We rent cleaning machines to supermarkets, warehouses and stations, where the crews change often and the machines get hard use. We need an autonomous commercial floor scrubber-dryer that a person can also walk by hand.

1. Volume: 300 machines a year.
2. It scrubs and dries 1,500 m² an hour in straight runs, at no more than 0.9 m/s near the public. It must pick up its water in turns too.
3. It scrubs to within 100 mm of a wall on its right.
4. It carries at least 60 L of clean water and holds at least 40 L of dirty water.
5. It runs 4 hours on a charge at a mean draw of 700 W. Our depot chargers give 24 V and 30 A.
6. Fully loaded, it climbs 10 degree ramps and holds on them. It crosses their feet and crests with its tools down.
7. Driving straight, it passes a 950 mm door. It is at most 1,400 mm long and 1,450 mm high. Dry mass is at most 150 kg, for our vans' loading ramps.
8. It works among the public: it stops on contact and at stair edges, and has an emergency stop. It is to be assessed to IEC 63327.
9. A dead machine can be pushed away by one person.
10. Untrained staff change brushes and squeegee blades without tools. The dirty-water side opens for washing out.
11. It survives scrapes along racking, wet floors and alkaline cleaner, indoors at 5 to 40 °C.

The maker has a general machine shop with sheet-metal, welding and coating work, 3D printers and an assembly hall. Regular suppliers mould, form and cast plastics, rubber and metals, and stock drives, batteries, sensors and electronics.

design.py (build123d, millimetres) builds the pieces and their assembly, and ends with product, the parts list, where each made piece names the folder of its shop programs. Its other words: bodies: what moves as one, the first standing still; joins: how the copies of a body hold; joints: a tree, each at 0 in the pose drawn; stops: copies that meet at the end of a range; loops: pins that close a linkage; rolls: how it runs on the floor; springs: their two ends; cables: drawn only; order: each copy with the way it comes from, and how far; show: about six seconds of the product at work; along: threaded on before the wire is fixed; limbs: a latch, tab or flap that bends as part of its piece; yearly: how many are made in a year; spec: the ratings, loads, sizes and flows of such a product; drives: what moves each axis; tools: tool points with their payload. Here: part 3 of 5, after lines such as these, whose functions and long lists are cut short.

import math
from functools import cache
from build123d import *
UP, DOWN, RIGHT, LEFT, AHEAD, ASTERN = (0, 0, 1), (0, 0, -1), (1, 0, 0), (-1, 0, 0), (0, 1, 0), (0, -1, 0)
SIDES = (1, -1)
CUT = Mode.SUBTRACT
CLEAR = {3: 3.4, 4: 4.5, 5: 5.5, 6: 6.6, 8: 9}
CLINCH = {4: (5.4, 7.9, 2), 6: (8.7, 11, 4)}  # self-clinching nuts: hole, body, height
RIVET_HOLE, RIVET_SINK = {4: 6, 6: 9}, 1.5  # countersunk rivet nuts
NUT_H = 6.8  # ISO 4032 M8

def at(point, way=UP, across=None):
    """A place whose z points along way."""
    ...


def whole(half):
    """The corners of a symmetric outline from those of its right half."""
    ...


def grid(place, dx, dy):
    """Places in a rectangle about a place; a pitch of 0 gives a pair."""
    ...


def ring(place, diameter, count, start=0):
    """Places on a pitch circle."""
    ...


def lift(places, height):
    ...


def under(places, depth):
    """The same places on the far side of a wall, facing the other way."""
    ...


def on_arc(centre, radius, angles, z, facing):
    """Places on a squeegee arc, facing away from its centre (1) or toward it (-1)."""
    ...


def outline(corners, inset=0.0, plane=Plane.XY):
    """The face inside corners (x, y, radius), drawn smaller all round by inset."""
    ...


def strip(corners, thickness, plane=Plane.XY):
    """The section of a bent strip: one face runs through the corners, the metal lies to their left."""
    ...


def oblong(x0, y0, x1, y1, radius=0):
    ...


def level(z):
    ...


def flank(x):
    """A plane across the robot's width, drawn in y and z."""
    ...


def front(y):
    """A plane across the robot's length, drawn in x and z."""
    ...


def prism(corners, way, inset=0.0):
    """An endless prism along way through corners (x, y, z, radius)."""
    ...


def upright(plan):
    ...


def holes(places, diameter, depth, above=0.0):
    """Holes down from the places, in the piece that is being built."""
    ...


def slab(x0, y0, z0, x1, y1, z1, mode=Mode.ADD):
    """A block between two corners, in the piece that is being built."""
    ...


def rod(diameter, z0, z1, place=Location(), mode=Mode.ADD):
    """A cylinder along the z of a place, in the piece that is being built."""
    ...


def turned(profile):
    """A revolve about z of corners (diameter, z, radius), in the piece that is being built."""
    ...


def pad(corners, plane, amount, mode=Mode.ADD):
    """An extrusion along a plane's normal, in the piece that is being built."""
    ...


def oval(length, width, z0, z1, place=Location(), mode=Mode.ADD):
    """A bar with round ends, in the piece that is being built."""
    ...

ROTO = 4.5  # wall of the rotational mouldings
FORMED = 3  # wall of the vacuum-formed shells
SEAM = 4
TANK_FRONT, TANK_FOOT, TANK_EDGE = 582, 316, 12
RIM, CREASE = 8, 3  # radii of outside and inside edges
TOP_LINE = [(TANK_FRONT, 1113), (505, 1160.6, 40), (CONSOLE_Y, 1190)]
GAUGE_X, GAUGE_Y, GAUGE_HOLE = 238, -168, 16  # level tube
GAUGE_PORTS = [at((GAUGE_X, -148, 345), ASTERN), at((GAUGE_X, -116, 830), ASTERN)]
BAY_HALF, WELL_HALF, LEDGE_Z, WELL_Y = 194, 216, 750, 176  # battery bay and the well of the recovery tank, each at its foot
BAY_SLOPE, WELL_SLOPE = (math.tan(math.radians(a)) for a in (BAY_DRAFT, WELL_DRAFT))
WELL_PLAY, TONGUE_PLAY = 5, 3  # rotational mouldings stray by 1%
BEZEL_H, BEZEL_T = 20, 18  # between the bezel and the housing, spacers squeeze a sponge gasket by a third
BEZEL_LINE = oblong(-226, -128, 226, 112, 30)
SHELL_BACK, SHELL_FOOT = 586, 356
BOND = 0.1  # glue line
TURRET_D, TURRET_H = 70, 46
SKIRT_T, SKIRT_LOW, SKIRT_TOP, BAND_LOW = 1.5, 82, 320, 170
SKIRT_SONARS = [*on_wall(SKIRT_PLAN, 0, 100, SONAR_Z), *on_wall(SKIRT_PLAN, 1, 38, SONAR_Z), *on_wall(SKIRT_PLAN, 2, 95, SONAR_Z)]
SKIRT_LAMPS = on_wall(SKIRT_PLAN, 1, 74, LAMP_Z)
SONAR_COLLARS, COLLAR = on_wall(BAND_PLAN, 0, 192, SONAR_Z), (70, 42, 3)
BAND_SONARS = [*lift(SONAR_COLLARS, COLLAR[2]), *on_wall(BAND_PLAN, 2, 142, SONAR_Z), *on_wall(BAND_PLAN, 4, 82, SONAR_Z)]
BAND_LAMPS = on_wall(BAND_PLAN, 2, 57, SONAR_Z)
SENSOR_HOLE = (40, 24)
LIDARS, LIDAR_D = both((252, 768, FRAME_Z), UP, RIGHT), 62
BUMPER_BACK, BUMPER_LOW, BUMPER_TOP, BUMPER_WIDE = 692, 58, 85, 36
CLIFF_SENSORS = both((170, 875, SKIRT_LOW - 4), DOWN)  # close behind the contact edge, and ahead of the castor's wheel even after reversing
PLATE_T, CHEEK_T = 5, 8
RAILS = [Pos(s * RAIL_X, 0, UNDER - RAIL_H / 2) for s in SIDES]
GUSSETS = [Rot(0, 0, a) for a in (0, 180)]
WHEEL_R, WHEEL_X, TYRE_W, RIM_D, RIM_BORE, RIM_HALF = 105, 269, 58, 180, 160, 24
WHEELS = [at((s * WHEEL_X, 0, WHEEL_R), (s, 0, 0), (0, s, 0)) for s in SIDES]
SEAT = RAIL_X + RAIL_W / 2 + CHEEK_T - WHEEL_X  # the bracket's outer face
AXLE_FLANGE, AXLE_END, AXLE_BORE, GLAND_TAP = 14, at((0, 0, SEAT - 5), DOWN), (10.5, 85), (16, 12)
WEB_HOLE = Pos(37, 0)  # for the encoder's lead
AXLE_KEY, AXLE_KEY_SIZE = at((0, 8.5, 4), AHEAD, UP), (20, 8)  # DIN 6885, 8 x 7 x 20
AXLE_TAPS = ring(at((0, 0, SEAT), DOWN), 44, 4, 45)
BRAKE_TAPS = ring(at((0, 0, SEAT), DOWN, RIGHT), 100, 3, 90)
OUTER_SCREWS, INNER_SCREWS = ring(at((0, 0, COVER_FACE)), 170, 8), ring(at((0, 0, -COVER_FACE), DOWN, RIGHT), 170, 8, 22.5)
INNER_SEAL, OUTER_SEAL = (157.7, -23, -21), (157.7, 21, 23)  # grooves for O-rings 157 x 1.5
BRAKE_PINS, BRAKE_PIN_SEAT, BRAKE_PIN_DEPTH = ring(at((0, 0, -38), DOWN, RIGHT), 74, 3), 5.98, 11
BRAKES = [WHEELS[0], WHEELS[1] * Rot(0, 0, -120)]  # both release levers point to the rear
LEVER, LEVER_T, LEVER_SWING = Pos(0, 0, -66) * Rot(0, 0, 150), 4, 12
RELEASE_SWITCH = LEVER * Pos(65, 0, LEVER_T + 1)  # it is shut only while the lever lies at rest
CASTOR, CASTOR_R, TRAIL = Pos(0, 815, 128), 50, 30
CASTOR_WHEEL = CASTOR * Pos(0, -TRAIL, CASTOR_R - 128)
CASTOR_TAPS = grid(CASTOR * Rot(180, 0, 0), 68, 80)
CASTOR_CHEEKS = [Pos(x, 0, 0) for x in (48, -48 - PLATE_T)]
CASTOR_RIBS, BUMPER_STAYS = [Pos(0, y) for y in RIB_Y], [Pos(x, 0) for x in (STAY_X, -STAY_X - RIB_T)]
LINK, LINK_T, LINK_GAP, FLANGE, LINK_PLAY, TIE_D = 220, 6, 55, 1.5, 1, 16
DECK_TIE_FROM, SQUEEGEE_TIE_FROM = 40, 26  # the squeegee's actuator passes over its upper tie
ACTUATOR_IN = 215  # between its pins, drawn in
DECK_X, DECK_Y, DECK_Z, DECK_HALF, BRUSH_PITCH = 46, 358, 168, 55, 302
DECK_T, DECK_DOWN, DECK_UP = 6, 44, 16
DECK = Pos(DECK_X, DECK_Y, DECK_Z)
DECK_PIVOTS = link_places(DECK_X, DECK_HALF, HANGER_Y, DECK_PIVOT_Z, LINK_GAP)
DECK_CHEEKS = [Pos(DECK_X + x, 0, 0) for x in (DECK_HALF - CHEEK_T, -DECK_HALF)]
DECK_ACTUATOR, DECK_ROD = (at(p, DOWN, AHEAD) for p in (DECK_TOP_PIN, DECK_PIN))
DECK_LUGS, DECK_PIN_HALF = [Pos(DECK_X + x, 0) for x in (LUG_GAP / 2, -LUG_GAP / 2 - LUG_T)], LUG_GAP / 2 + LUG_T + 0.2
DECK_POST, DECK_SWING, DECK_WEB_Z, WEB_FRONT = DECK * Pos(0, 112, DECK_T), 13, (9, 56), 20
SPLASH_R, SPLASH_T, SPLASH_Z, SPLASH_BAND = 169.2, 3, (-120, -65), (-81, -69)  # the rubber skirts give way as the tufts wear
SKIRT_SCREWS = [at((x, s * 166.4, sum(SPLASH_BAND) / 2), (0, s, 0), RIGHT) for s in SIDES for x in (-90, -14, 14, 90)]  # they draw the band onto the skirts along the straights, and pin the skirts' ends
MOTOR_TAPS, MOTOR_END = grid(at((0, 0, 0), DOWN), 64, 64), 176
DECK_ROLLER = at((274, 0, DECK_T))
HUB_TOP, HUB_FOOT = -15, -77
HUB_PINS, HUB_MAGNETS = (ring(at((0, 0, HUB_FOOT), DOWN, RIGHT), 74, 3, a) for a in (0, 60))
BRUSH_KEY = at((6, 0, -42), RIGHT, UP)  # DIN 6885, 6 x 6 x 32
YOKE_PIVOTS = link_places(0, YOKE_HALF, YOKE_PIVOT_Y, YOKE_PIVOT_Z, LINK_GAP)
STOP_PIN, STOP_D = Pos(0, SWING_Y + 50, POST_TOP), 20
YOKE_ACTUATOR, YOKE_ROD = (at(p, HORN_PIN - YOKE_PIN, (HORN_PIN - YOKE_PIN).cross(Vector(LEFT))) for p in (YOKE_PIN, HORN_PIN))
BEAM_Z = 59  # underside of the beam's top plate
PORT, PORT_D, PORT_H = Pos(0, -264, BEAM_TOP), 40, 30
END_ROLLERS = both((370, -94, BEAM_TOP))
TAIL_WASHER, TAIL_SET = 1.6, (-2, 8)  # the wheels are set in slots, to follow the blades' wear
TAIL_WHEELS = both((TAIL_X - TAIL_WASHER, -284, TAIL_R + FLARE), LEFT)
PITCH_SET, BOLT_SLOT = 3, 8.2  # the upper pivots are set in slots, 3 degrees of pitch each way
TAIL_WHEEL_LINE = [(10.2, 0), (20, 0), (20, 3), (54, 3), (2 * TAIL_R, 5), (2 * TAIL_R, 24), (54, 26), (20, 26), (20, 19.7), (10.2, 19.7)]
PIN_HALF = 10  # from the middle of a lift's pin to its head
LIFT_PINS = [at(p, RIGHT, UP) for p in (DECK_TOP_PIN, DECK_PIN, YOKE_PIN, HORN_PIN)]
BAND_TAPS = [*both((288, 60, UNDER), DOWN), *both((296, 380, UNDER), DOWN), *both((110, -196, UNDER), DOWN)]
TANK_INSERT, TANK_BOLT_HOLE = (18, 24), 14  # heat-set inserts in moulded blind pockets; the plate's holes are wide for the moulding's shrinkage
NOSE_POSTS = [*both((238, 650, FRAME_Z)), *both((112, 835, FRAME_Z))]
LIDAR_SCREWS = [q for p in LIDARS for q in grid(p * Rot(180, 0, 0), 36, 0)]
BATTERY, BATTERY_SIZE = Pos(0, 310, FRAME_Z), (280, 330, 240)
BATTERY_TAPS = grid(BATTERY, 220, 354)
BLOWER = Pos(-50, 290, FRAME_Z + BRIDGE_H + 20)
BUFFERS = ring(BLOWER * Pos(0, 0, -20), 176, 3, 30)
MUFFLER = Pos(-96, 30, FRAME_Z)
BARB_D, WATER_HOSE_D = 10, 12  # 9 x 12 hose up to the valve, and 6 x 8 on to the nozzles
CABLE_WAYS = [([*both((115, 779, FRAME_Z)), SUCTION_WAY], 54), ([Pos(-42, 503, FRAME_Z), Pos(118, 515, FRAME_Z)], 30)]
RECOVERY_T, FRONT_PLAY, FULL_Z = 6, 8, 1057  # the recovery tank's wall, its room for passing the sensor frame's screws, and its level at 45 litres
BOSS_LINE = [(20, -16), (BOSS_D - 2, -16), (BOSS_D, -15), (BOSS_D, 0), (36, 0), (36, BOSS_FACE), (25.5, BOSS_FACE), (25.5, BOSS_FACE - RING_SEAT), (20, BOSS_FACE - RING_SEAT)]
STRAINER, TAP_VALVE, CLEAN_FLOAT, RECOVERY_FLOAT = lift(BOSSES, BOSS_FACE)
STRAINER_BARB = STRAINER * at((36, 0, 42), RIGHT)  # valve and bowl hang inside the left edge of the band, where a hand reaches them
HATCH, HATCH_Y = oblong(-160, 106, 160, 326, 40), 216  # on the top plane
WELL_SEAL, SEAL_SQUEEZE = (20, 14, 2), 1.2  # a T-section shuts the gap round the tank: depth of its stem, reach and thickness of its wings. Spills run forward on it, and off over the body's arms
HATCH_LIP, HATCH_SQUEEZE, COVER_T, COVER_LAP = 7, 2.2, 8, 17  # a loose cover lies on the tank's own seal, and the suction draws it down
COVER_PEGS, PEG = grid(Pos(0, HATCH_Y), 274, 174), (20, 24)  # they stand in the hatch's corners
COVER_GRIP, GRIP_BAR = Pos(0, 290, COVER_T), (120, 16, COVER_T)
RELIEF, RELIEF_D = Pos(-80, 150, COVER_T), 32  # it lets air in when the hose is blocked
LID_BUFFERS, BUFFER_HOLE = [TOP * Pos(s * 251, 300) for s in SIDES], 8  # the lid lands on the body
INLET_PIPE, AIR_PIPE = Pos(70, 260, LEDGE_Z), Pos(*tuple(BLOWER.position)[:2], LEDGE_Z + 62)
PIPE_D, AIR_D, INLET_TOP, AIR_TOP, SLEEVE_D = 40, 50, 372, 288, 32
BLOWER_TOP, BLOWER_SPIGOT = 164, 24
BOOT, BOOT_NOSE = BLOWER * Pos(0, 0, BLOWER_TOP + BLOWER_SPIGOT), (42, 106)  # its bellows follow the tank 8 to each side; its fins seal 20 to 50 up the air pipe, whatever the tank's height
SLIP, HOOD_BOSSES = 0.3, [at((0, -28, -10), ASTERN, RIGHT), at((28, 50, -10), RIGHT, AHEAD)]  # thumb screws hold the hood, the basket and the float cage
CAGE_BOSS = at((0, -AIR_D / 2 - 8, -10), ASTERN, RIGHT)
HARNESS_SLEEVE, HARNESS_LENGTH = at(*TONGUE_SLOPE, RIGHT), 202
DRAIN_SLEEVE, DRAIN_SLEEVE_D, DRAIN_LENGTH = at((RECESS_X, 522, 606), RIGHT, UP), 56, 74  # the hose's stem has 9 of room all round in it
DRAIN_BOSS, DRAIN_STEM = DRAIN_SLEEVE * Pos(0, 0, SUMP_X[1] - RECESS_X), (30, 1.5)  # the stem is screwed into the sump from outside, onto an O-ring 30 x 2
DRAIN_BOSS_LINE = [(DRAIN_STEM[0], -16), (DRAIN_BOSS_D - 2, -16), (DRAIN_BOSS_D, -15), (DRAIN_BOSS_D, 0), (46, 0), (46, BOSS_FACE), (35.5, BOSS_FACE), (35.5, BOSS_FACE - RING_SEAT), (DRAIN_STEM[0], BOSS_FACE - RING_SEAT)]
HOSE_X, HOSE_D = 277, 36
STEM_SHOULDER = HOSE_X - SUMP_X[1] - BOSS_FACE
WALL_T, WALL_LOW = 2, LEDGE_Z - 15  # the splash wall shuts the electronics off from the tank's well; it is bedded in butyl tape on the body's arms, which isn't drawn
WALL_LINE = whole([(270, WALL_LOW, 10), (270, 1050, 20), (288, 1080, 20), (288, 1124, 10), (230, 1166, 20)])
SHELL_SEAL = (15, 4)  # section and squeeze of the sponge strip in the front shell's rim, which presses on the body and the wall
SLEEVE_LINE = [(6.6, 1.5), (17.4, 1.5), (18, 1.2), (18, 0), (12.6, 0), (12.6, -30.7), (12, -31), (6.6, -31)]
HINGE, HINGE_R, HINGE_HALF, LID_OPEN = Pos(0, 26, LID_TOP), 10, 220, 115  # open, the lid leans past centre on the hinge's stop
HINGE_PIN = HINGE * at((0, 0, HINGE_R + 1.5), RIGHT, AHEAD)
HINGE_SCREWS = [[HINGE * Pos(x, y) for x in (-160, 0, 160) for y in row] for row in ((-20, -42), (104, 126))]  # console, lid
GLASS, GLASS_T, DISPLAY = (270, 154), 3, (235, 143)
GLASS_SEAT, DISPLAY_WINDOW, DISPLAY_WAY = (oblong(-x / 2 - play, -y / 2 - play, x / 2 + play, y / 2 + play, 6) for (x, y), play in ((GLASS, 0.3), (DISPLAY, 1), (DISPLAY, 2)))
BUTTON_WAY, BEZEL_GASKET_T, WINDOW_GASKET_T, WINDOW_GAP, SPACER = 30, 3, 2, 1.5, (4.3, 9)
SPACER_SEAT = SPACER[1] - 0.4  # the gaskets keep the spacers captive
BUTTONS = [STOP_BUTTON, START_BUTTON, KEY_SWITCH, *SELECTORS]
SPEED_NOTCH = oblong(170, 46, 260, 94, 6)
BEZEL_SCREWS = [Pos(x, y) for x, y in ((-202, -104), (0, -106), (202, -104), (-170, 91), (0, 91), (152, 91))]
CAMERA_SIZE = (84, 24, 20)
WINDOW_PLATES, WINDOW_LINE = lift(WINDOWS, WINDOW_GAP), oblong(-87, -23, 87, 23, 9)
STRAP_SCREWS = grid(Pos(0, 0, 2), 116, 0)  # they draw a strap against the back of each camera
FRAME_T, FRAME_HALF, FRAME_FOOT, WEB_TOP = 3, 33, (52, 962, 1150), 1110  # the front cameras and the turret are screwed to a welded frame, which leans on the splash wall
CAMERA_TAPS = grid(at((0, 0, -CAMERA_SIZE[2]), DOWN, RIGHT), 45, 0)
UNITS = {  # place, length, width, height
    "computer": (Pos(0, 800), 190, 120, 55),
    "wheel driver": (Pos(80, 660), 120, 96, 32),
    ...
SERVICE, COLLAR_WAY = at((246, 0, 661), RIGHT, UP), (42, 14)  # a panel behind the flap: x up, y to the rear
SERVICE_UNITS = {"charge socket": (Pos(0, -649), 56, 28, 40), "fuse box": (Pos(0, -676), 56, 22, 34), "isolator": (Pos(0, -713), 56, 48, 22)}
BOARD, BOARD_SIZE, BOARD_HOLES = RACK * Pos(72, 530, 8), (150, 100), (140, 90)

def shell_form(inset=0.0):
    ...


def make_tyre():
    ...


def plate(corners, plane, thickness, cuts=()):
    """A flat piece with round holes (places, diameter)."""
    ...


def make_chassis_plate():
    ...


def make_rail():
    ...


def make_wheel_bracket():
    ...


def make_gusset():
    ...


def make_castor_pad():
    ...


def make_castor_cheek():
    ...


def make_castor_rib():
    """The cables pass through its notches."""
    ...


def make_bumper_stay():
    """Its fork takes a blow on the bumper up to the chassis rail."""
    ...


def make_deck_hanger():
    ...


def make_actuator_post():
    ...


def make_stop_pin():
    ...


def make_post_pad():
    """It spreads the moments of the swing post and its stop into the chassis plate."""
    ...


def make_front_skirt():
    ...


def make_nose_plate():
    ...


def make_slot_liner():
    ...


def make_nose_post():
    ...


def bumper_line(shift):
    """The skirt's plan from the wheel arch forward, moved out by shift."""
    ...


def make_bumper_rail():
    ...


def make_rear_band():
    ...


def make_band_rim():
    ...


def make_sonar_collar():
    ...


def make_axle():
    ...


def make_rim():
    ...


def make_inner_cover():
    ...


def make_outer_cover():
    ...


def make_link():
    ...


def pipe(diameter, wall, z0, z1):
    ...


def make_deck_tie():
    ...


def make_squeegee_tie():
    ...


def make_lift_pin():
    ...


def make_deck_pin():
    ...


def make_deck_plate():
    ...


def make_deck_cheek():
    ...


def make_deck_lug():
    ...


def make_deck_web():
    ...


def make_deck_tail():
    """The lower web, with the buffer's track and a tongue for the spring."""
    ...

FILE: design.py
def make_tail_arm():
    _, y, z = TAIL_WHEELS[0].position
    low, high = TAIL_SET
    with BuildPart() as piece:
        pad([(-238, BEAM_Z), (-262, BEAM_Z), (y - 11, z + 17, 9), (y - 11, z - 13, 9), (y + 9, z - 13, 9), (-238, BEAM_Z - 10)], flank(0), PLATE_T)
        oval(BOLT_SLOT + high - low, BOLT_SLOT, 0, PLATE_T, at((0, y, z + (low + high) / 2), RIGHT, UP), CUT)
    return piece.part


def make_tail_wheel():
    with BuildPart() as piece:
        turned(TAIL_WHEEL_LINE)
    return piece.part


# ---------------------------------------------------------------- Pipes, gaskets, windows and the board


def make_console_sleeve():
    """It takes the screw's pull across the housing's two walls."""
    with BuildPart() as piece:
        turned(SLEEVE_LINE)
    return piece.part


def make_tank_boss():
    with BuildPart() as piece:
        turned(BOSS_LINE)
    return piece.part


def make_standpipe():
    return pipe(PIPE_D, 3, -30, INLET_TOP)


def make_air_pipe():
    return pipe(AIR_D, 3, 0, AIR_TOP)


def make_drain_boss():
    with BuildPart() as piece:
        turned(DRAIN_BOSS_LINE)
    return piece.part


def make_drain_sleeve():
    return pipe(DRAIN_SLEEVE_D, 3, -DRAIN_LENGTH, 1)


def make_harness_sleeve():
    return pipe(SLEEVE_D, 2, -HARNESS_LENGTH, 0)


def make_charge_flap():
    return plate(oblong(-60, -54, 60, 54, 20), level(0), 3)


def make_camera_plate():
    with BuildPart() as piece:
        pad(WINDOW_LINE, level(0), 2)
        oval(CAMERA_SIZE[0] - 4, CAMERA_SIZE[1] - 4, 0, 2, mode=CUT)
        holes(grid(Pos(0, 0, 2), 150, 0), CLEAR[4], 2)
        holes(STRAP_SCREWS, CLEAR[3], 2)
    return piece.part


def make_camera_gasket():
    """It seals the plate to the housing, and the camera's shoulder to the plate."""
    with BuildPart() as piece:
        pad(WINDOW_LINE, level(-WINDOW_GASKET_T), WINDOW_GASKET_T)
        oval(CAMERA_SIZE[0] - 4, CAMERA_SIZE[1] - 4, -WINDOW_GASKET_T, 0, mode=CUT)
        holes(grid(Location(), 150, 0), SPACER_SEAT, WINDOW_GASKET_T)
        holes(lift(STRAP_SCREWS, -2), CLEAR[3], WINDOW_GASKET_T)
    return piece.part


def make_bezel_gasket():
    back = level(-BEZEL_T - BEZEL_GASKET_T)
    with BuildPart() as piece:
        extrude(outline(BEZEL_LINE, 1, back), BEZEL_GASKET_T, dir=UP)
        for opening in (SPEED_NOTCH, DISPLAY_WAY):
            pad(opening, back, BEZEL_GASKET_T, CUT)
        holes(lift(BUTTONS, -BEZEL_T), BUTTON_WAY, BEZEL_GASKET_T)
        holes(lift(BEZEL_SCREWS, -BEZEL_T), SPACER_SEAT, BEZEL_GASKET_T)
    return piece.part


def make_hatch_cover():
    with BuildPart() as piece:
        extrude(outline(HATCH, -COVER_LAP), COVER_T, dir=UP)
        holes([RELIEF], RELIEF_D + 0.5, COVER_T)
    return piece.part


def make_cover_peg():
    with BuildPart() as piece:
        rod(PEG[0], -PEG[1], 0)
    return piece.part


def make_cover_grip():
    length, width, height = GRIP_BAR
    with BuildPart() as piece:
        oval(length, width, 0, height)
    return piece.part


def make_camera_strap():
    back = -CAMERA_SIZE[2]
    return plate(oblong(-63, -8, 63, 8, 7.5), level(back - 3), 3, [(lift(STRAP_SCREWS, back - 2), 3), ([Pos(0, 0, back)], 8)])


def make_control_board():
    length, width = BOARD_SIZE
    return plate(oblong(-length / 2, -width / 2, length / 2, width / 2), level(0), 1.6, [(grid(Location(), *BOARD_HOLES), 3.2)])


# ---------------------------------------------------------------- Standard parts

CAP_HEAD = {3: (5.5, 2.5), 4: (7, 3), 5: (8.5, 4), 6: (10, 5), 8: (13, 6), 10: (16, 8)}  # ISO 4762: head, key
BUTTON_HEAD = {3: (5.7, 1.65, 2), 4: (7.6, 2.2, 2.5), 5: (9.5, 2.75, 3), 6: (10.5, 3.3, 4), 8: (14, 4.4, 5)}  # ISO 7380: head, height, key


def socket(key, top, depth):
    with BuildSketch(level(top)) as hexagon:
        RegularPolygon(key / 2, 6, major_radius=False)
    extrude(hexagon.sketch, depth, dir=DOWN, mode=CUT)


def shank(d, length):
    return [(0, -length), (0.78 * d, -length), (d, 0.12 * d - length), (d, 0)]


@cache
def make_cap_screw(d, length):
    head, key = CAP_HEAD[d]
    with BuildPart() as piece:
        turned([*shank(d, length), (head, 0), (head, 0.9 * d), (head - 0.2 * d, d), (0, d)])
        socket(key, d, 0.55 * d)
    return piece.part


@cache
def make_button_screw(d, length):
    head, height, key = BUTTON_HEAD[d]
    with BuildPart() as piece:
        turned([*shank(d, length), (head, 0), (head, 0.15 * height), (0.8 * head, 0.65 * height), (0.42 * head, height), (0, height)])
        socket(key, height, 0.5 * d)
    return piece.part


@cache
def make_cover_screw():
    with BuildPart() as piece:
        turned([*shank(3, 10)[:-1], (3, -1.86), (6.72, 0), (0, 0)])
        socket(2, 0, 1.3)
    return piece.part


@cache
def make_tapping_screw(length):
    with BuildPart() as piece:
        turned([(0, -length), (0.8, -length), (4.2, 3.36 - length), (4.2, 0), (8, 0), (8, 2), (5.2, 3.49), (0, 3.49)])
        for x, y in ((2, 0.45), (0.45, 2)):
            slab(-x, -y, 1.5, x, y, 4, CUT)
    return piece.part


@cache
def make_shoulder_screw(length):
    """ISO 7379, 10 mm."""
    with BuildPart() as piece:
        turned([*shank(8, 13), (9.97, 0), (9.97, length), (16, length), (16, length + 6.4), (14.8, length + 7), (0, length + 7)])
        socket(5, length + 7, 3.5)
    return piece.part


@cache
def make_nut(d, flats, height):
    with BuildPart() as piece:
        turned([(d, 0), (flats, 0), (1.16 * flats, 0.046 * flats), (1.16 * flats, height - 0.046 * flats), (flats, height), (d, height)])
        with BuildSketch() as hexagon:
            RegularPolygon(flats / 2, 6, major_radius=False)
        extrude(hexagon.sketch, height, mode=Mode.INTERSECT)
    return piece.part


@cache
def make_clinch_nut(d):
    hole, body, height = CLINCH[d]
    with BuildPart() as piece:
        turned([(d, -0.9), (hole, -0.9), (hole, 0), (body, 0), (body, height), (d, height)])
    return piece.part


@cache
def make_ring(bore, outside, z0, z1):
    return pipe(outside, (outside - bore) / 2, z0, z1)


@cache
def make_o_ring(bore, cord):
    with BuildPart() as piece:
        Torus((bore + cord) / 2, cord / 2)
    return piece.part


@cache
def make_dowel(diameter, length, edge):
    with BuildPart() as piece:
        rod(diameter, 0, length)
        chamfer(piece.edges().filter_by(GeomType.CIRCLE), edge)
    return piece.part


@cache
def make_key(length, width, height):
    with BuildPart() as piece:
        oval(length, width, 0, height)
    return piece.part


@cache
def make_flanged_bush(bore, outside, collar, length):
    with BuildPart() as piece:
        turned([(bore, 0), (collar, 0), (collar, FLANGE), (outside, FLANGE), (outside, FLANGE + length), (bore, FLANGE + length)])
    return piece.part


@cache
def make_clip(bore, outside, z0, z1, gap):
    with BuildPart() as piece:
        add(make_ring(bore, outside, z0, z1))
        slab(0, -gap / 2, z0, outside, gap / 2, z1, CUT)
    return piece.part


@cache
def make_rivet_nut(d):
    """Countersunk and closed at its end, at its length as set."""
    body, end = RIVET_HOLE[d], -15 if d == 4 else -19
    with BuildPart() as piece:
        turned([(0, end), (body, end), (body, -RIVET_SINK), (body + 2 * RIVET_SINK, 0), (d, 0), (d, end + 2), (0, end + 2)])
    return piece.part


def make_tank_insert():
    diameter, depth = TANK_INSERT
    with BuildPart() as piece:
        turned([(0, -depth), (diameter - 2 * CREASE, -depth), (diameter, CREASE - depth), (diameter, 0), (8, 0), (8, 6 - depth), (0, 6 - depth)])
    return piece.part


@cache
def make_grommet(length, width, wall):
    """It lines a round or an oblong hole in a wall below z = 0."""
    with BuildPart() as piece:
        for grow, z0, z1, mode in ((4, -wall - 1.5, -wall, Mode.ADD), (0, -wall, 0, Mode.ADD), (4, 0, 1.5, Mode.ADD), (-3, -wall - 1.5, 1.5, CUT)):
            if length > width:
                oval(length + grow, width + grow, z0, z1, mode=mode)
            else:
                rod(width + grow, z0, z1, mode=mode)
    return piece.part


def make_gland():
    with BuildPart() as piece:
        add(make_nut(7, 18, 5))
        turned([(7, -6), (16, -6), (16, 8), (18, 8), (18, 17), (13, 21), (7, 21)])
    return piece.part


# ---------------------------------------------------------------- Bought units: running gear


def make_stator():
    with BuildPart() as piece:
        turned([(25, -17), (32, -17), (32, -10), (112, -10), (112, -18), (138, -18), (138, -14), (145, -14), (145, 14), (138, 14), (138, 18), (112, 18), (112, 0), (44, 0), (40, 17), (25, 17)])
        slab(-4, 0, -17, 4, 15.8, 17, CUT)
        slab(-5, -25, 0, 5, 0, 17, CUT)  # notch for the lead
        slab(-10, -42, 0, 10, -28, 16)  # potted block, where windings, Hall sensors and encoder join the lead
        holes([WEB_HOLE], 5, 10)
        with Locations(*ring(Location(), 140, 27)):
            Box(8, 3, 28, mode=CUT)
    return piece.part


def make_encoder_head():
    with BuildPart() as piece:
        slab(30, -10, -16.5, 44, 10, -10)
    return piece.part


def lever_dog(start, angle, radius, mode):
    """A sector inside the release lever's ring, which ends its travel."""
    revolve(LEVER * Rot(0, 0, start) * outline(oblong(radius, 0, 62, LEVER_T), plane=Plane.XZ), Axis.Z, angle, mode=mode)


def make_brake_body():
    """It is shut all round, and its seal runs on the inner cover's hub."""
    low = LEVER.position.Z
    with BuildPart() as piece:
        turned([(64, SEAT), (130, SEAT), (130, low), (122, low), (122, low + LEVER_T), (130, low + LEVER_T), (130, -41), (108, -38), (108, -30.5), (100, -30.5), (100, -36.5),
                (92, -36.5), (92, -43.5), (116, -43.5), (116, -50.5), (64, -50.5)])
        lever_dog(-5, 10 + LEVER_SWING, 57.8, CUT)
        holes(BRAKE_TAPS, 6, 14)
    return piece.part


def make_brake_lever():
    with BuildPart() as piece:
        rod(138, 0, LEVER_T, LEVER)
        oval(70, 18, 0, LEVER_T, LEVER * Pos(85, 0))
        rod(122.2, 0, LEVER_T, LEVER, CUT)
        lever_dog(-5, 10, 58, Mode.ADD)
    return piece.part


def make_release_switch():
    with BuildPart() as piece:
        pad(oblong(-2, -11, 22, 11, 3), Plane(RELEASE_SWITCH), 15)
        rod(130, SEAT, 0, mode=CUT)
    return piece.part


def make_brake_disc():
    with BuildPart() as piece:
        add(make_ring(62, 112, -50, -44))
        holes(under(BRAKE_PINS, 0), 6.1, 14)
    return piece.part


def make_castor_plate():
    with BuildPart() as piece:
        pad(oblong(-45, -52, 45, 52, 8), level(-3), 3)
        rod(62, -10, -3)
        rod(14, -18, -10)
        holes([CASTOR.inverse() * p for p in CASTOR_TAPS], CLEAR[8], 1, 4)
    return piece.part


def make_castor_fork():
    axle = CASTOR_R - CASTOR.position.Z
    with BuildPart() as piece:
        rod(62, -18, -10)
        for x in (23, -26):
            pad([(16, -18), (-16, -18), (-TRAIL - 24, axle - 14, 14), (-TRAIL + 10, axle - 14, 14)], flank(x), 3)
        rod(10, -29, 29, at((0, -TRAIL, axle), RIGHT))
        rod(14.1, -18, -10, mode=CUT)
    return piece.part


def make_castor_wheel():
    d = 2 * CASTOR_R
    with BuildPart() as piece:
        turned([(10.1, -22.5), (26, -22.5), (26, -16), (72, -16), (74, -21), (d, -21, 5), (d, -1.5), (d - 6, -1.5), (d - 6, 1.5), (d, 1.5), (d, 21, 5), (74, 21), (72, 16), (26, 16), (26, 22.5), (10.1, 22.5)])
    return piece.part


def make_actuator_housing():
    with BuildPart() as piece:
        rod(20, -10, 16)
        oval(78, 40, 16, 46, Pos(-19, 0))
        rod(33, 46, 172)
        rod(38, 46, 104, Pos(-38, 0))
        rod(20.1, 48, 172, mode=CUT)
        slab(-11, -3.2, -10, 11, 3.2, 15, CUT)
        rod(6.1, -11, 11, at((0, 0, 0), AHEAD), CUT)
    return piece.part


def make_actuator_rod():
    with BuildPart() as piece:
        rod(20, 50 - ACTUATOR_IN, 10)
        slab(-11, -3.2, -42, 11, 3.2, 10, CUT)
        rod(6.1, -11, 11, at((0, 0, 0), AHEAD), CUT)
    return piece.part


def make_brush_motor():
    with BuildPart() as piece:
        pad(oblong(-44, -45, 44, 45, 10), level(0), 68)
        rod(50, -3, 0)
        rod(72, 45, MOTOR_END, at((25, 0, 37), AHEAD))
        rod(60, 30, 45, at((25, 0, 37), AHEAD))
        rod(25.1, -3, 50, mode=CUT)
        holes(MOTOR_TAPS, 6, 14)
    return piece.part


def make_brush_shaft():
    with BuildPart() as piece:
        turned([(0, -67.5), (18, -67.5), (18.98, -67), (18.98, HUB_TOP), (25, HUB_TOP), (25, 50), (0, 50)])
        oval(32, 6, 0, 6, BRUSH_KEY, CUT)
        holes([at((0, 0, -67.5), DOWN)], 6, 16)
    return piece.part


def make_brush():
    """Under the deck's weight the tufts splay, and the two tracks overlap."""
    back, floor = HUB_FOOT - 18, DECK_DOWN - DECK_Z - DECK_T
    with BuildPart() as piece:
        turned([(40, HUB_FOOT), (118, HUB_FOOT), (124, HUB_FOOT - 8), (166, HUB_FOOT - 8), (172, HUB_FOOT), (296, HUB_FOOT), (296, back), (292, back), (300, floor), (172, floor), (180, back), (40, back)])
        holes(ring(Pos(0, 0, HUB_FOOT), 144, 6), 12, 20)
        holes(under(HUB_PINS, 0), 8.3, 20)
        rod(100, HUB_FOOT - 2, HUB_FOOT, mode=CUT)
        with Locations(*ring(Pos(0, 0, (back + floor) / 2), 236, 24)):
            Box(80, 4, back - floor, mode=CUT)
    return piece.part


def make_brush_keeper():
    with BuildPart() as piece:
        add(make_ring(50, 100, HUB_FOOT - 2, HUB_FOOT))
        holes(under(HUB_PINS, 0), 8.3, 2)
    return piece.part


def make_skirt_band():
    middle = sum(SPLASH_BAND) / 2
    with BuildPart() as piece:
        for radius, mode in ((SPLASH_R + 0.6, Mode.ADD), (SPLASH_R - 0.2, CUT)):
            oval(BRUSH_PITCH + 2 * radius, 2 * radius, *SPLASH_BAND, mode=mode)
        for place in SKIRT_SCREWS:
            oval(10, CLEAR[4], 0, 5, place, CUT)
        for s in SIDES:  # latches
            place = Pos(s * BRUSH_PITCH / 2, 0) * on_arc(0, SPLASH_R + 0.3, [s * 50], middle, 1)[0]
            pad(oblong(-9, -6, 9, 6, 2), Plane(place), 4)
            oval(46, 16, 4, 9, place)
    return piece.part


def make_roller_knob():
    with BuildPart() as piece:
        turned([*shank(8, 11), (9.97, 0), (9.97, 20), (16, 20), (16, 29), (0, 29)])
        with Locations(*ring(Pos(0, 0, 32), 22, 6), Pos(0, 0, 32)):
            Cylinder(6.5, 6)
    return piece.part


def make_wing_knob():
    with BuildPart() as piece:
        turned([*shank(8, 20), (18, 0), (18, 3), (11, 4), (11, 16), (26, 20), (26, 34), (0, 34)])
        for angle in (0, 90):
            oval(60, 14, 22, 34, Rot(0, 0, angle))
    return piece.part


def make_toggle_latch():
    """Drawn shut, with its loop round the keeper."""
    with BuildPart() as piece:
        slab(-14, -9, 0, 14, 9, 4)
        oval(50, 18, 4, 10)
        pad(oblong(10, -11, 52, 11, 3), level(2.5), 3)
        pad(oblong(26, -8, 49.1, 8), level(2.5), 3, CUT)
    return piece.part


def make_latch_keeper():
    with BuildPart() as piece:
        slab(-8, -7, 0, 10, 7, 1.5)
        slab(-1, -7, 1.5, 2, 7, 9)
    return piece.part


def make_contact_edge():
    with BuildPart() as piece:
        extrude(strip(bumper_line(BUMPER_WIDE), BUMPER_WIDE - 3, level(BUMPER_LOW)), BUMPER_TOP - BUMPER_LOW, dir=UP)
        chamfer([e for z in (0, -1) for e in piece.faces().sort_by(Axis.Z)[z].edges()], 2.5)
        extrude(strip(bumper_line(14), 14, level(SKIRT_LOW - 4)), 4, dir=UP, mode=CUT)
    return piece.part


# ---------------------------------------------------------------- Bought units: air and water


def make_blower():
    with BuildPart() as piece:
        turned([(0, 0), (96, 0), (96, 70), (146, 78), (146, 150), (80, 158), (80, BLOWER_TOP), (PIPE_D, BLOWER_TOP), (PIPE_D, BLOWER_TOP + BLOWER_SPIGOT), (35, BLOWER_TOP + BLOWER_SPIGOT), (35, 120), (0, 120)])
        rod(PIPE_D, 0, 110, at((-46, 0, 112), ASTERN))
        rod(35, -10, 110, at((-46, 0, 112), ASTERN), CUT)
        rod(70, 100, 124, mode=CUT)
        for place in ring(Location(), 0, 3, 30):
            oval(80, 24, 0, 4, place * Pos(60, 0))
        holes([BLOWER.inverse() * p for p in lift(BUFFERS, 24)], CLEAR[6], 4)
    return piece.part


def make_buffer():
    with BuildPart() as piece:
        rod(20, 0, 20)
        rod(6, -8, 0)
        rod(6, 12, 20, mode=CUT)
    return piece.part


def make_muffler():
    with BuildPart() as piece:
        turned([(44, 0), (72, 0), (72, 220), (PIPE_D, 234), (PIPE_D, 264), (35, 264), (35, 224), (44, 216)])
        oval(112, 24, 0, 3, Rot(0, 0, 90))
        rod(44, 0, 3, mode=CUT)
        holes(grid(Pos(0, 0, 3), 0, 92), CLEAR[5], 3)
    return piece.part


@cache
def make_cuff(bore):
    """It is moulded on the hose's end, and its clip draws it tight on a pipe that ends at z = 0."""
    with BuildPart() as piece:
        turned([(bore, -22), (bore + 5, -22), (bore + 5, -17), (bore + 6.5, -17), (bore + 6.5, -8), (bore + 5, -8), (bore + 5, 16), (bore, 16)])
        rod(9, -12, 12, at((0, -bore / 2 - 6, -12.5), RIGHT))
    return piece.part


def make_blower_boot():
    """Its cuff is clipped on the blower's spigot, and its tapered nose carries four fins that press in the air pipe."""
    root, tip = BOOT_NOSE
    folds = range(2, root - 2, 10)
    outside = [(d, z + dz) for z in folds for d, dz in ((46, 0), (54, 4), (54, 6))]
    inside = [(d, z + dz) for z in folds for d, dz in ((38, 0), (48, 5))]
    fins = [(d, z + dz) for z in range(root + 24, tip - 4, 10) for d, dz in ((PIPE_D, -1), (AIR_D - 4.4, -1), (AIR_D - 4.4, 0), (PIPE_D, 2))]
    with BuildPart() as piece:
        turned([(PIPE_D, -22), (45, -22), (45, -17), (46.5, -17), (46.5, -8), (45, -8), *outside, (PIPE_D, root + 1), *fins, (34, tip), (32, tip), (33, root), *inside[::-1], (PIPE_D, 0)])
        rod(9, -12, 12, at((0, -PIPE_D / 2 - 6, -12.5), RIGHT))
    return piece.part


def make_relief_valve():
    """A sprung poppet under a vented cap; its flange carries its own sealing ring."""
    with BuildPart() as piece:
        turned([(0, 10), (40, 10), (44, 8), (44, 0), (RELIEF_D, 0), (RELIEF_D, -22), (24, -22), (24, -2), (0, -2)])
        holes(ring(Pos(0, 0, 10), 22, 6), 8, 8)
    return piece.part


def make_lid_buffer():
    with BuildPart() as piece:
        turned([(0, -9), (6, -9), (9, -6), (9, -ROTO - 0.3), (BUFFER_HOLE, -ROTO - 0.3), (BUFFER_HOLE, 0), (16, 0), (15, SEAM + 0.4), (0, SEAM + 0.4)])
    return piece.part


@cache
def make_thumb_screw():
    with BuildPart() as piece:
        turned([(0, -12), (4, -12), (4, 0), (8, 0), (8, 6), (16, 6), (16, 9.5), (0, 9.5)])
    return piece.part


def make_float_cage():
    with BuildPart() as piece:
        pad(oblong(-31, -31, 31, 95, 30), level(0), 36)
        pad(oblong(-28, -28, 28, 92, 27), level(3), 30, CUT)
        rod(AIR_D + 6, -20, 0)
        rod(12, -8, 0, CAGE_BOSS)
        rod(4, -10, 0, CAGE_BOSS, CUT)
        rod(AIR_D + SLIP, -20, 0, mode=CUT)
        rod(AIR_D - 6, 0, 3, mode=CUT)
        rod(50, -84, 0, Pos(0, 64))
        rod(44, -81, 0, Pos(0, 64), CUT)
        rod(32, 0, 3, Pos(0, 64), CUT)
        with Locations(*ring(Pos(0, 64, -42), 47, 8)):
            Box(8, 9, 66, mode=CUT)
    return piece.part


def make_float_ball():
    with BuildPart() as piece:
        Sphere(20)
    return piece.part


def make_float_switch():
    with BuildPart() as piece:
        turned([(0, -60), (16, -60), (16, -24), (10, -24), (10, -17), (20, -17), (20, 0), (30, 0), (30, 3), (8, 3), (8, 9), (0, 9)])
    return piece.part


def make_float_plug():
    with BuildPart() as piece:
        rod(12, 3, 19)
        rod(9, 0, 22, at((0, 0, 14), RIGHT))
        rod(8, 3, 9.6, mode=CUT)
    return piece.part


def make_strainer():
    barb = STRAINER.inverse() * STRAINER_BARB
    with BuildPart() as piece:
        turned([(0, 96), (30, 96, 4), (30, 54), (36, 54), (36, 30), (30, 30), (30, 0), (20, 0), (20, -17), (9, -17), (9, 50), (24, 50), (24, 93), (0, 93)])
        rod(BARB_D, -22, 0, barb)
        rod(8, -36, 0, barb, CUT)
        slab(-12, -4, 12, -22, 4, 20)  # the shut-off valve's handle
        slab(-20, -5, 8, -25, 5, 44)
    return piece.part


def make_tap_valve():
    with BuildPart() as piece:
        turned([(0, -17), (20, -17), (20, 0), (30, 0), (30, 36), (0, 36)])
        rod(16, 0, 60, at((0, 0, 24), LEFT))
        rod(11, 0, 60, at((0, 0, 24), LEFT), CUT)
        rod(11, -17, 24, mode=CUT)
        slab(-5, -22, 36, 5, 22, 43)
    return piece.part


def make_pump():
    with BuildPart() as piece:
        pad(oblong(-44, -45, 44, 45, 8), level(0), 4)
        rod(54, -20, 66, at((0, 0, 30), RIGHT))
        slab(-62, -30, 4, -20, 30, 62)
        for y in (-14, 14):
            rod(BARB_D, 62, 80, Pos(-42, y))
        holes(grid(Pos(0, 0, 4), 70, 76), CLEAR[4], 4)
    return piece.part


def make_solenoid_valve():
    with BuildPart() as piece:
        oval(74, 18, 0, 3)
        slab(-16, -14, 3, 16, 14, 62)
        rod(BARB_D, 0, 32, at((0, 0, 44), AHEAD))
        oval(16, 8, 0, 32, at((0, 0, 44), ASTERN, RIGHT))  # twin outlet
        rod(28, 62, 92)
        holes(grid(Pos(0, 0, 3), 56, 0), CLEAR[5], 3)
    return piece.part


def make_nozzle():
    with BuildPart() as piece:
        turned([(4, -14), (10, -14), (10, 0), (15, 0), (15, 6), (6.5, 6), (6.5, 20), (4, 20)])
    return piece.part


def make_hatch_seal():
    """It grips the hatch's edge, and the cover lies on its lip."""
    with BuildPart() as piece:
        for outside, z0, z1 in ((-12, 0, HATCH_LIP), (0, -RECOVERY_T - 0.3, 0), (-2, -RECOVERY_T - 2.3, -RECOVERY_T - 0.3)):
            extrude(outline(HATCH, outside, level(z0)), z1 - z0, dir=UP)
        extrude(outline(HATCH, 3, level(-10)), 20, dir=UP, mode=CUT)
    return piece.part


def make_wall_seal():
    """It lines the front shell's rim from foot to foot, and is notched over the sensor frame."""
    size, squeeze = SHELL_SEAL
    back = TANK_FRONT - squeeze
    with BuildPart() as piece:
        add(shell_form(FORMED + BOND))
        add(shell_form(FORMED + BOND + size), mode=CUT)
        slab(-400, back, SHELL_FOOT + 8 + BOND, 400, back + size, WALL_LINE[4][1], Mode.INTERSECT)
        pad(WALL_LINE, front(TANK_FRONT - 1), squeeze, CUT)
        slab(-FRAME_FOOT[0], TANK_FRONT + WALL_T, FRAME_FOOT[1], FRAME_FOOT[0], back + size, FRAME_FOOT[2], CUT)
    return piece.part


def make_well_seal():
    """A frame with moulded corners, whose two front ones fill the notches between the body's arms and the splash wall."""
    deep, wing, thick = WELL_SEAL
    (face, low), (_, high) = TOP_LINE[0], TOP_LINE[-1]
    fore, aft = (WELL_HALF + WELL_SLOPE * (z - LEDGE_Z) for z in (low, high - deep))
    back = WELL_Y - WELL_SLOPE * (high - deep - LEDGE_Z)
    tank = whole([(fore - WELL_PLAY, face - FRONT_PLAY, TANK_EDGE), (aft - WELL_PLAY, back + WELL_PLAY, TANK_EDGE)])
    well = whole([(fore + 12, face + SEAL_SQUEEZE), (fore + 12, face - 0.4), (fore + SEAL_SQUEEZE, face - 0.4, RIM + 2), (aft + SEAL_SQUEEZE, back - SEAL_SQUEEZE, RIM)])
    brim = whole([(fore + wing, face + SEAL_SQUEEZE), (aft + wing, back - wing, RIM + wing)])
    top = [(2 * face - TOP_LINE[1][0], 2 * low - TOP_LINE[1][1]), *TOP_LINE[1:]]
    with BuildPart() as piece:
        for plan, inset, line, height in ((well, SEAL_SQUEEZE, top, deep), (brim, TANK_EDGE - 1, top[::-1], thick)):
            layer = extrude(strip(line, height, flank(-300)), 600, dir=RIGHT, mode=Mode.PRIVATE)
            add(layer & (prism(*upright(plan)) - prism(*upright(tank), inset)))
    return piece.part

def make_level_gauge():
    """A clear tube between two elbows, drawn in its place. The upper one is blind and vented, above the filler's brim."""
    low, high = (p.position.Z for p in GAUGE_PORTS)
    with BuildPart() as piece:
        rod(20, low, high, Pos(GAUGE_X, GAUGE_Y))
        rod(23, high - 90, high - 12, Pos(GAUGE_X, GAUGE_Y))
        for port in GAUGE_PORTS:
            revolve(port * outline([(0, -11), (6.2, -11), (7.3, -6.6), (7.3, -6.1), (6.8, -6.1), (6.8, 2), (0, 2)], plane=Plane.XZ), Axis(port))  # barbed stem
            rod(24, 1.5, port.position.Y - GAUGE_Y + 13, port)
        rod(14, low, high, Pos(GAUGE_X, GAUGE_Y), CUT)
        rod(8, -11, GAUGE_PORTS[0].position.Y - GAUGE_Y, GAUGE_PORTS[0], CUT)
        rod(2, high, high + 14, Pos(GAUGE_X, GAUGE_Y), CUT)  # vent
    return piece.part


def make_drain_hose():
    """Drawn up from its elbow, whose swivel stem reaches through the sleeve on the -x side and is turned by the collar in the recess."""
    stem, tip = at((0, 0, 0), LEFT), STEM_SHOULDER + 17
    ribs = [(d, z + dz) for z in range(24, 320, 8) for d, dz in ((HOSE_D - 4, 0), (HOSE_D, 2), (HOSE_D, 4), (HOSE_D - 4, 6))]
    with BuildPart() as piece:
        turned([(0, -19), (HOSE_D, -19), (HOSE_D, 22), *ribs, (HOSE_D + 4, 322), (HOSE_D + 4, 358), (HOSE_D, 360), (HOSE_D, 500), (26, 500), (26, -14), (0, -14)])
        rod(DRAIN_STEM[0], 10, tip, stem)
        rod(38, HOSE_D / 2 + 1, HOSE_D / 2 + 12, stem)
        rod(38, STEM_SHOULDER - 5, STEM_SHOULDER, stem)
        rod(26, -14, 22, mode=CUT)
        rod(24, 0, tip, stem, CUT)
    return piece.part


def make_drain_cap():
    with BuildPart() as piece:
        turned([(0, 480), (25, 480), (27.6, 484), (27.6, 488), (26, 490), (27.6, 492), (27.6, 496), (26, 500), (HOSE_D + 4, 500), (HOSE_D + 4, 507), (0, 507)])
        extrude(strip([(-18.5, 504), (-52, 504, 22), (-52, 446, 22), (-18.5, 446)], 3, flank(2)), 12, dir=RIGHT)  # strap
        slab(2, -20, 501, 10, -12, 504)
    return piece.part


# ---------------------------------------------------------------- Bought units: electrics and sensors


def make_battery():
    width, length, height = BATTERY_SIZE
    with BuildPart() as piece:
        pad(oblong(-width / 2, -length / 2, width / 2, length / 2, 8), level(0), height)
        for s in SIDES:
            slab(s * 92, -length / 2 - 22, 0, s * 128, length / 2 + 22, 3)
        for s in SIDES:  # handles
            extrude(strip([(-60, height), (-60, height + 26, 12), (60, height + 26, 12), (60, height)], 4, front(s * 135 + 10)), 20, dir=ASTERN)
        for x in (-70, -2, 70):
            slab(x - 24, length / 2, 190, x + 24, length / 2 + 14, 220)  # plugs
        holes([BATTERY.inverse() * p for p in BATTERY_TAPS], CLEAR[5], 1, 4)
    return piece.part


@cache
def make_unit(name, fins=0):
    """A cased unit with two ears, and a socket strip on its lid."""
    _, length, width, height = UNITS[name]
    with BuildPart() as piece:
        pad(oblong(-length / 2, -width / 2, length / 2, width / 2, 3), level(0), height)
        pad(oblong(-length / 2 - 13, -9, length / 2 + 13, 9, 4), level(0), 2)
        slab(-length / 2 + 6, -width / 2 + 2, height, length / 2 - 6, -width / 2 + 14, height + 8)
        for k in range(fins):
            slab(-length / 2, width / 2 - 10 - 9 * k, height - 8, length / 2, width / 2 - 5 - 9 * k, height, CUT)
        holes(grid(Pos(0, 0, 2), length + 14, 0), CLEAR[4], 2)
    return piece.part


def make_dock_contacts():
    with BuildPart() as piece:
        slab(-48, -9, 0, 48, 9, 4)
        slab(-30, -9, 4, 30, 9, 84)
        for s in SIDES:
            slab(s * 6, 9, 68, s * 28, 14, 82)
        holes(grid(Pos(0, 0, 4), 80, 0), CLEAR[4], 4)
    return piece.part


def make_planar_lidar():
    with BuildPart() as piece:
        turned([(0, 0), (LIDAR_D, 0), (LIDAR_D, 26), (LIDAR_D - 3, 26), (LIDAR_D - 3, 53, 3), (0, 53)])
        holes(grid(Rot(180, 0, 0), 36, 0), 4, 8)
    return piece.part


def make_turret_lidar():
    with BuildPart() as piece:
        turned([(0, 0), (TURRET_D - 8, 0), (TURRET_D, 12), (TURRET_D, 16), (TURRET_D - 2, 16), (TURRET_D - 2, 38), (TURRET_D, 38), (TURRET_D, TURRET_H, 4), (0, TURRET_H)])
        holes(grid(Rot(180, 0, 0), 40, 0), 3, 8)
    return piece.part


@cache
def make_depth_camera():
    length, width, depth = CAMERA_SIZE
    with BuildPart() as piece:
        oval(length, width, -depth, 0)
        oval(length - 4.4, width - 4.4, 0, 2)
        holes([Pos(x, 0, 2) for x in (-26, 0, 26)], 9, 0.8)
        holes(CAMERA_TAPS, 3, 6)
    return piece.part


def make_colour_camera():
    with BuildPart() as piece:
        turned([(0, -9), (12.3, -9), (12.3, 0), (16, 0), (14, 2), (0, 2.5)])
    return piece.part


def skirt_fitting(length):
    with BuildPart() as piece:
        oval(SENSOR_HOLE[0] - 0.4, SENSOR_HOLE[1] - 0.4, -18, 0)
        oval(length, 30, 0, 2.5)
        chamfer(piece.edges().group_by(Axis.Z)[-1], 1)
    return piece.part


@cache
def make_sonar():
    with BuildPart() as piece:
        add(skirt_fitting(48))
        holes(grid(Pos(0, 0, 2.5), 19, 0), 15, 1)
    return piece.part


@cache
def make_lamp():
    return skirt_fitting(54)


def make_cliff_sensor():
    with BuildPart() as piece:
        turned([(0, -10), (10, -10), (10, 0), (42, 0), (42, 34, 3), (24, 34), (24, 32), (0, 32)])
    return piece.part


@cache
def make_light_bar(length):
    with BuildPart() as piece:
        oval(length, 9, 0, 3)
        chamfer(piece.edges().group_by(Axis.Z)[-1], 1)
    return piece.part


def make_beacon():
    with BuildPart() as piece:
        turned([(0, -13), (20, -13), (20, 0), (72, 0), (72, 5), (70, 5), (70, 30, 4), (36, 36, 60), (0, 36)])
    return piece.part


def service_unit(name):
    """A unit with two ears, whose cables leave through a collar at its back."""
    _, length, width, height = SERVICE_UNITS[name]
    with BuildPart() as piece:
        pad(oblong(-length / 2, -width / 2, length / 2, width / 2, 3), level(0), height)
        pad(oblong(-length / 2 - 13, -9, length / 2 + 13, 9, 4), level(0), 2)
        oval(*COLLAR_WAY, -8, 0)
        holes(grid(Pos(0, 0, 2), length + 14, 0), CLEAR[4], 2)
    return piece.part


def make_charge_socket():
    with BuildPart() as piece:
        add(service_unit("charge socket"))
        pad(oblong(-18, -8, 18, 8, 2), level(18), 22, CUT)
    return piece.part


def make_fuse_box():
    with BuildPart() as piece:
        add(service_unit("fuse box"))
        for x in (-16, 0, 16):
            oval(11, 4, 0, 6, Pos(x, 0, 34))
    return piece.part


def make_isolator():
    with BuildPart() as piece:
        add(service_unit("isolator"))
        rod(40, 22, 28)
        oval(36, 10, 28, 44)
    return piece.part


def make_touchscreen():
    with BuildPart() as piece:
        pad(oblong(-GLASS[0] / 2, -GLASS[1] / 2, GLASS[0] / 2, GLASS[1] / 2, 6), level(-3), 3)
        pad(oblong(-DISPLAY[0] / 2, -DISPLAY[1] / 2, DISPLAY[0] / 2, DISPLAY[1] / 2, 6), level(-28), 25)
    return piece.part


def panel_switch(head):
    """A 22 mm switch for a panel of 4; head is the outline above the panel."""
    with BuildPart() as piece:
        turned([(0, -42), (20, -42), (20, -14), (22, -14), (22, 0), *head])
    return piece.part


def make_stop_button():
    return panel_switch([(28, 0), (28, 5), (20, 5), (20, 8), (32, 8), (32, 17, 3), (0, 19)])


def make_start_button():
    return panel_switch([(27, 0), (27, 3), (22, 4.5), (19, 4.5), (19, 3.5), (0, 3.5)])


@cache
def make_selector():
    with BuildPart() as piece:
        add(panel_switch([(28, 0), (28, 6), (22, 8), (0, 8)]))
        oval(24, 7, 8, 18, Rot(0, 0, 90))
    return piece.part


def make_key_switch():
    with BuildPart() as piece:
        add(panel_switch([(28, 0), (28, 6), (18, 9), (0, 9)]))
        pad(whole([(4, 9), (4, 16), (11, 18, 3), (11, 36, 8)]), front(1), 2)
    return piece.part


def make_speed_wheel_body():
    with BuildPart() as piece:
        slab(-22, -21, 0, -2, 21, 4)
        slab(-22, -10, 4, -2, 10, 28)
        rod(6, -2, 20, at((0, 0, 18), RIGHT))
        holes(grid(Pos(-12, 0, 4), 0, 30), CLEAR[4], 4)
    return piece.part


def make_speed_wheel():
    with BuildPart() as piece:
        turned([(6, 0), (26, 0), (26, 22), (34, 24), (34, 40, 3), (0, 40), (0, 20), (6, 20)])
    return piece.part


def hinge_leaf(y0, y1, screws, knuckles):
    with BuildPart() as piece:
        pad(oblong(-190, y0, 190, y1, 4), Plane.XY, 2.5)
        for x0, x1 in knuckles:
            rod(2 * HINGE_R, x0, x1, HINGE.inverse() * HINGE_PIN)
        holes([HINGE.inverse() * p for p in screws], CLEAR[4], 1, 4)
    return piece.part


def hinge_dogs(start, angle, reach, radius, mode):
    """Sectors at both ends of the middle knuckle, which end the hinge's travel."""
    for s in SIDES:
        revolve(Pos(0, 0, HINGE_R + 1.5) * Rot(start, 0, 0) * outline(oblong(s * 39, 2, s * reach, radius)), Axis(HINGE.inverse() * HINGE_PIN), angle, mode=mode)


def make_hinge_base():
    knuckles = [(-HINGE_HALF, -130), (-40, 40), (130, HINGE_HALF)]
    with BuildPart() as piece:
        add(hinge_leaf(-50, -7, HINGE_SCREWS[0], knuckles))
        for x0, x1 in knuckles:
            slab(max(x0, -190), -12, 0, min(x1, 190), 0, 7)
        rod(5, -190, 190, HINGE.inverse() * HINGE_PIN)
        hinge_dogs(190, 80, 54, HINGE_R - 2.5, Mode.ADD)
    return piece.part


def make_hinge_leaf():
    """Two arms reach over the console's edge to the lid."""
    knuckles = [(-129.8, -40.2), (40.2, 129.8)]
    with BuildPart() as piece:
        add(hinge_leaf(94, 134, HINGE_SCREWS[1], knuckles))
        for x0, x1 in knuckles:
            slab(x0, 0, 1.5, x1, 124, 5.5)
        hinge_dogs(190 - LID_OPEN, 85 + LID_OPEN, 54.2, HINGE_R - 2.3, CUT)
        rod(5, -190, 190, HINGE.inverse() * HINGE_PIN, CUT)
    return piece.part


# ---------------------------------------------------------------- Assembly

HERE = Location()
DECK_EYES, YOKE_EYES = ([p * Pos(x, 0) for x in (0, LINK) for p in pivots] for pivots in (DECK_PIVOTS, YOKE_PIVOTS))  # fixed ends first
LINK_NUTS = under(DECK_EYES + YOKE_EYES[:4] + YOKE_EYES[6:], CHEEK_T)
ROLLERS = [*lift(END_ROLLERS, NUT_H), DECK * DECK_ROLLER]
DRAIN_HOSE = Pos(HOSE_X, *tuple(DRAIN_SLEEVE.position)[1:])
PIPE_HEADS = [INLET_PIPE * Pos(0, 0, INLET_TOP), AIR_PIPE * Pos(0, 0, AIR_TOP)]
AIR_CUFFS = [PORT * Pos(0, 0, PORT_H), *under([INLET_PIPE], 30), BLOWER * at((-46, -110, 112), ASTERN, LEFT), MUFFLER * Pos(0, 0, 264)]
HEAD_BOSSES = [*(PIPE_HEADS[0] * boss for boss in HOOD_BOSSES), PIPE_HEADS[1] * CAGE_BOSS]


def each(parents, places):
    """The places in each of the parents."""
    return [parent * place for parent in parents for place in places]


def copies(piece, places):
    return [place * piece for place in places]


if __name__ == "__main__":
    assembly = Compound(children=[
        HERE * make_chassis_plate(),  # Chassis plate-1
        *copies(make_rail(), RAILS),  # Rail
        *copies(make_wheel_bracket(), WHEELS),  # Wheel bracket
        *copies(make_gusset(), GUSSETS),  # Gusset
        *copies(make_castor_cheek(), CASTOR_CHEEKS),  # Castor cheek
        *copies(make_castor_rib(), CASTOR_RIBS),  # Castor rib
        *copies(make_bumper_stay(), BUMPER_STAYS),  # Bumper stay
        HERE * make_castor_pad(),  # Castor pad-1
        *copies(make_deck_hanger(), DECK_CHEEKS),  # Deck hanger
        HERE * make_actuator_post(),  # Actuator post-1
        STOP_PIN * make_stop_pin(),  # Stop pin-1
        HERE * make_post_pad(),  # Post pad-1
        CASTOR * make_castor_plate(),  # Castor plate-1
        CASTOR * make_castor_fork(),  # Castor fork-1
        CASTOR_WHEEL * Rot(0, 90, 0) * make_castor_wheel(),  # Castor wheel-1
        *copies(make_button_screw(8, 12), lift(CASTOR_TAPS, 3)),  # Castor screw
        *copies(make_grommet(54, 54, PLATE_T), CABLE_WAYS[0][0]),  # Large grommet
        *copies(make_grommet(30, 30, PLATE_T), CABLE_WAYS[1][0]),  # Small grommet
        HERE * make_rear_band(),  # Rear band-1
        HERE * make_band_rim(),  # Band rim-1
        *copies(make_button_screw(5, 8), lift(BAND_TAPS[:4], 3)),  # Band screw
        *copies(make_button_screw(5, 20), lift(BAND_TAPS[4:], 3)),  # Rear screw
        *copies(make_nut(5, 8, 4.7), under(BAND_TAPS[4:], PLATE_T)),  # Rear nut
        *copies(make_sonar_collar(), SONAR_COLLARS),  # Sonar collar
        HERE * make_front_skirt(),  # Front skirt-1
        HERE * make_nose_plate(),  # Nose plate-1
        HERE * make_slot_liner(),  # Slot liner-1
        *copies(make_nose_post(), NOSE_POSTS),  # Nose post
        HERE * make_bumper_rail(),  # Bumper rail-1
        HERE * make_contact_edge(),  # Contact edge-1
        *copies(make_sonar(), SKIRT_SONARS + BAND_SONARS),  # Sonar
        *copies(make_lamp(), SKIRT_LAMPS + BAND_LAMPS),  # Lamp
        *copies(make_cliff_sensor(), CLIFF_SENSORS),  # Cliff sensor
        *copies(make_planar_lidar(), LIDARS),  # Planar lidar
        *copies(make_button_screw(4, 10), lift(LIDAR_SCREWS, PLATE_T)),  # Lidar screw
        *copies(make_axle(), WHEELS),  # Axle
        *copies(make_cap_screw(8, 20), each(WHEELS, lift(AXLE_TAPS, CHEEK_T))),  # Axle screw
        *copies(make_key(*AXLE_KEY_SIZE, 7), each(WHEELS, [AXLE_KEY])),  # Axle key
        *copies(make_gland(), each(WHEELS, [AXLE_END])),  # Axle gland
        *copies(make_stator(), WHEELS),  # Stator
        *copies(make_ring(146, RIM_BORE - 0.04, -15, 15), WHEELS),  # Rotor
        *copies(make_clip(23.9, 30, 17, 18.2, 4), WHEELS),  # Axle circlip
        *copies(make_encoder_head(), WHEELS),  # Encoder head
        *copies(make_ring(58.1, 84, -19.5, -17.5), WHEELS),  # Encoder ring
        *copies(make_ring(25, 32, 0, 12), lift(WHEELS, -29)),  # Inboard inner ring
        *copies(make_ring(32.2, 47, 0, 12), lift(WHEELS, -29)),  # Inboard outer ring
        *copies(make_clip(42, 49.5, -17, -15.25, 9), WHEELS),  # Cover circlip
        *copies(make_ring(20, 27, 0, 12), lift(WHEELS, 21)),  # Outboard inner ring
        *copies(make_ring(27.2, 42, 0, 12), lift(WHEELS, 21)),  # Outboard outer ring
        *copies(make_ring(30, 40, -37.5, -30.5), WHEELS),  # Shaft seal
        *copies(make_rim(), WHEELS),  # Rim
        *copies(make_tyre(), WHEELS),  # Tyre
        *copies(make_inner_cover(), WHEELS),  # Inner cover
        *copies(make_outer_cover(), WHEELS),  # Outer cover
        *copies(make_o_ring(157, 1.5), each(WHEELS, [Pos(0, 0, (z0 + z1) / 2) for _, z0, z1 in (INNER_SEAL, OUTER_SEAL)])),  # Cover ring
        *copies(make_cover_screw(), each(WHEELS, lift(INNER_SCREWS + OUTER_SCREWS, -0.09))),  # Cover screw
        *copies(make_dowel(6, 20, 0.6), each(WHEELS, lift(BRAKE_PINS, -9))),  # Brake pin
        *copies(make_brake_body(), BRAKES),  # Brake body
        *copies(make_brake_lever(), BRAKES),  # Brake lever
        *copies(make_release_switch(), BRAKES),  # Release switch
        *copies(make_ring(85, 100, -36.5, -30.5), WHEELS),  # Brake seal
        *copies(make_brake_disc(), WHEELS),  # Brake disc
        *copies(make_cap_screw(6, 20), each(WHEELS, lift(BRAKE_TAPS, CHEEK_T))),  # Brake screw
        *copies(make_link(), lift(DECK_PIVOTS + YOKE_PIVOTS, LINK_PLAY)),  # Link
        *copies(make_deck_tie(), each(DECK_PIVOTS[::2], [Pos(DECK_TIE_FROM, 0)])),  # Deck tie
        *copies(make_squeegee_tie(), each(YOKE_PIVOTS[::2], [Pos(SQUEEGEE_TIE_FROM, 0)])),  # Squeegee tie
        *copies(make_flanged_bush(10.04, 12, 18, LINK_T), lift(DECK_EYES + YOKE_EYES, LINK_PLAY)),  # Link bush
        *copies(make_shoulder_screw(10), DECK_EYES + YOKE_EYES),  # Link screw
        *copies(make_nut(8, 13, 4), LINK_NUTS),  # Link nut
        *copies(make_actuator_housing(), [DECK_ACTUATOR, YOKE_ACTUATOR]),  # Actuator housing
        *copies(make_actuator_rod(), [DECK_ROD, YOKE_ROD]),  # Actuator rod
        *copies(make_lift_pin(), [LIFT_PINS[0], *LIFT_PINS[2:]]),  # Lift pin
        LIFT_PINS[1] * make_deck_pin(),  # Deck pin-1
        *copies(make_clip(5, 11, 0, 0.7, 4.1), [p * Pos(0, 0, -half - 0.9) for p, half in zip(LIFT_PINS, (PIN_HALF, DECK_PIN_HALF, PIN_HALF, PIN_HALF))]),  # Pin clip
        DECK * make_deck_plate(),  # Deck plate-1
        *copies(make_deck_cheek(), DECK_CHEEKS),  # Deck cheek
        *copies(make_deck_lug(), DECK_LUGS),  # Deck lug
        DECK_POST * make_deck_web(),  # Deck web-1
        DECK_POST * make_deck_tail(),  # Deck tail-1
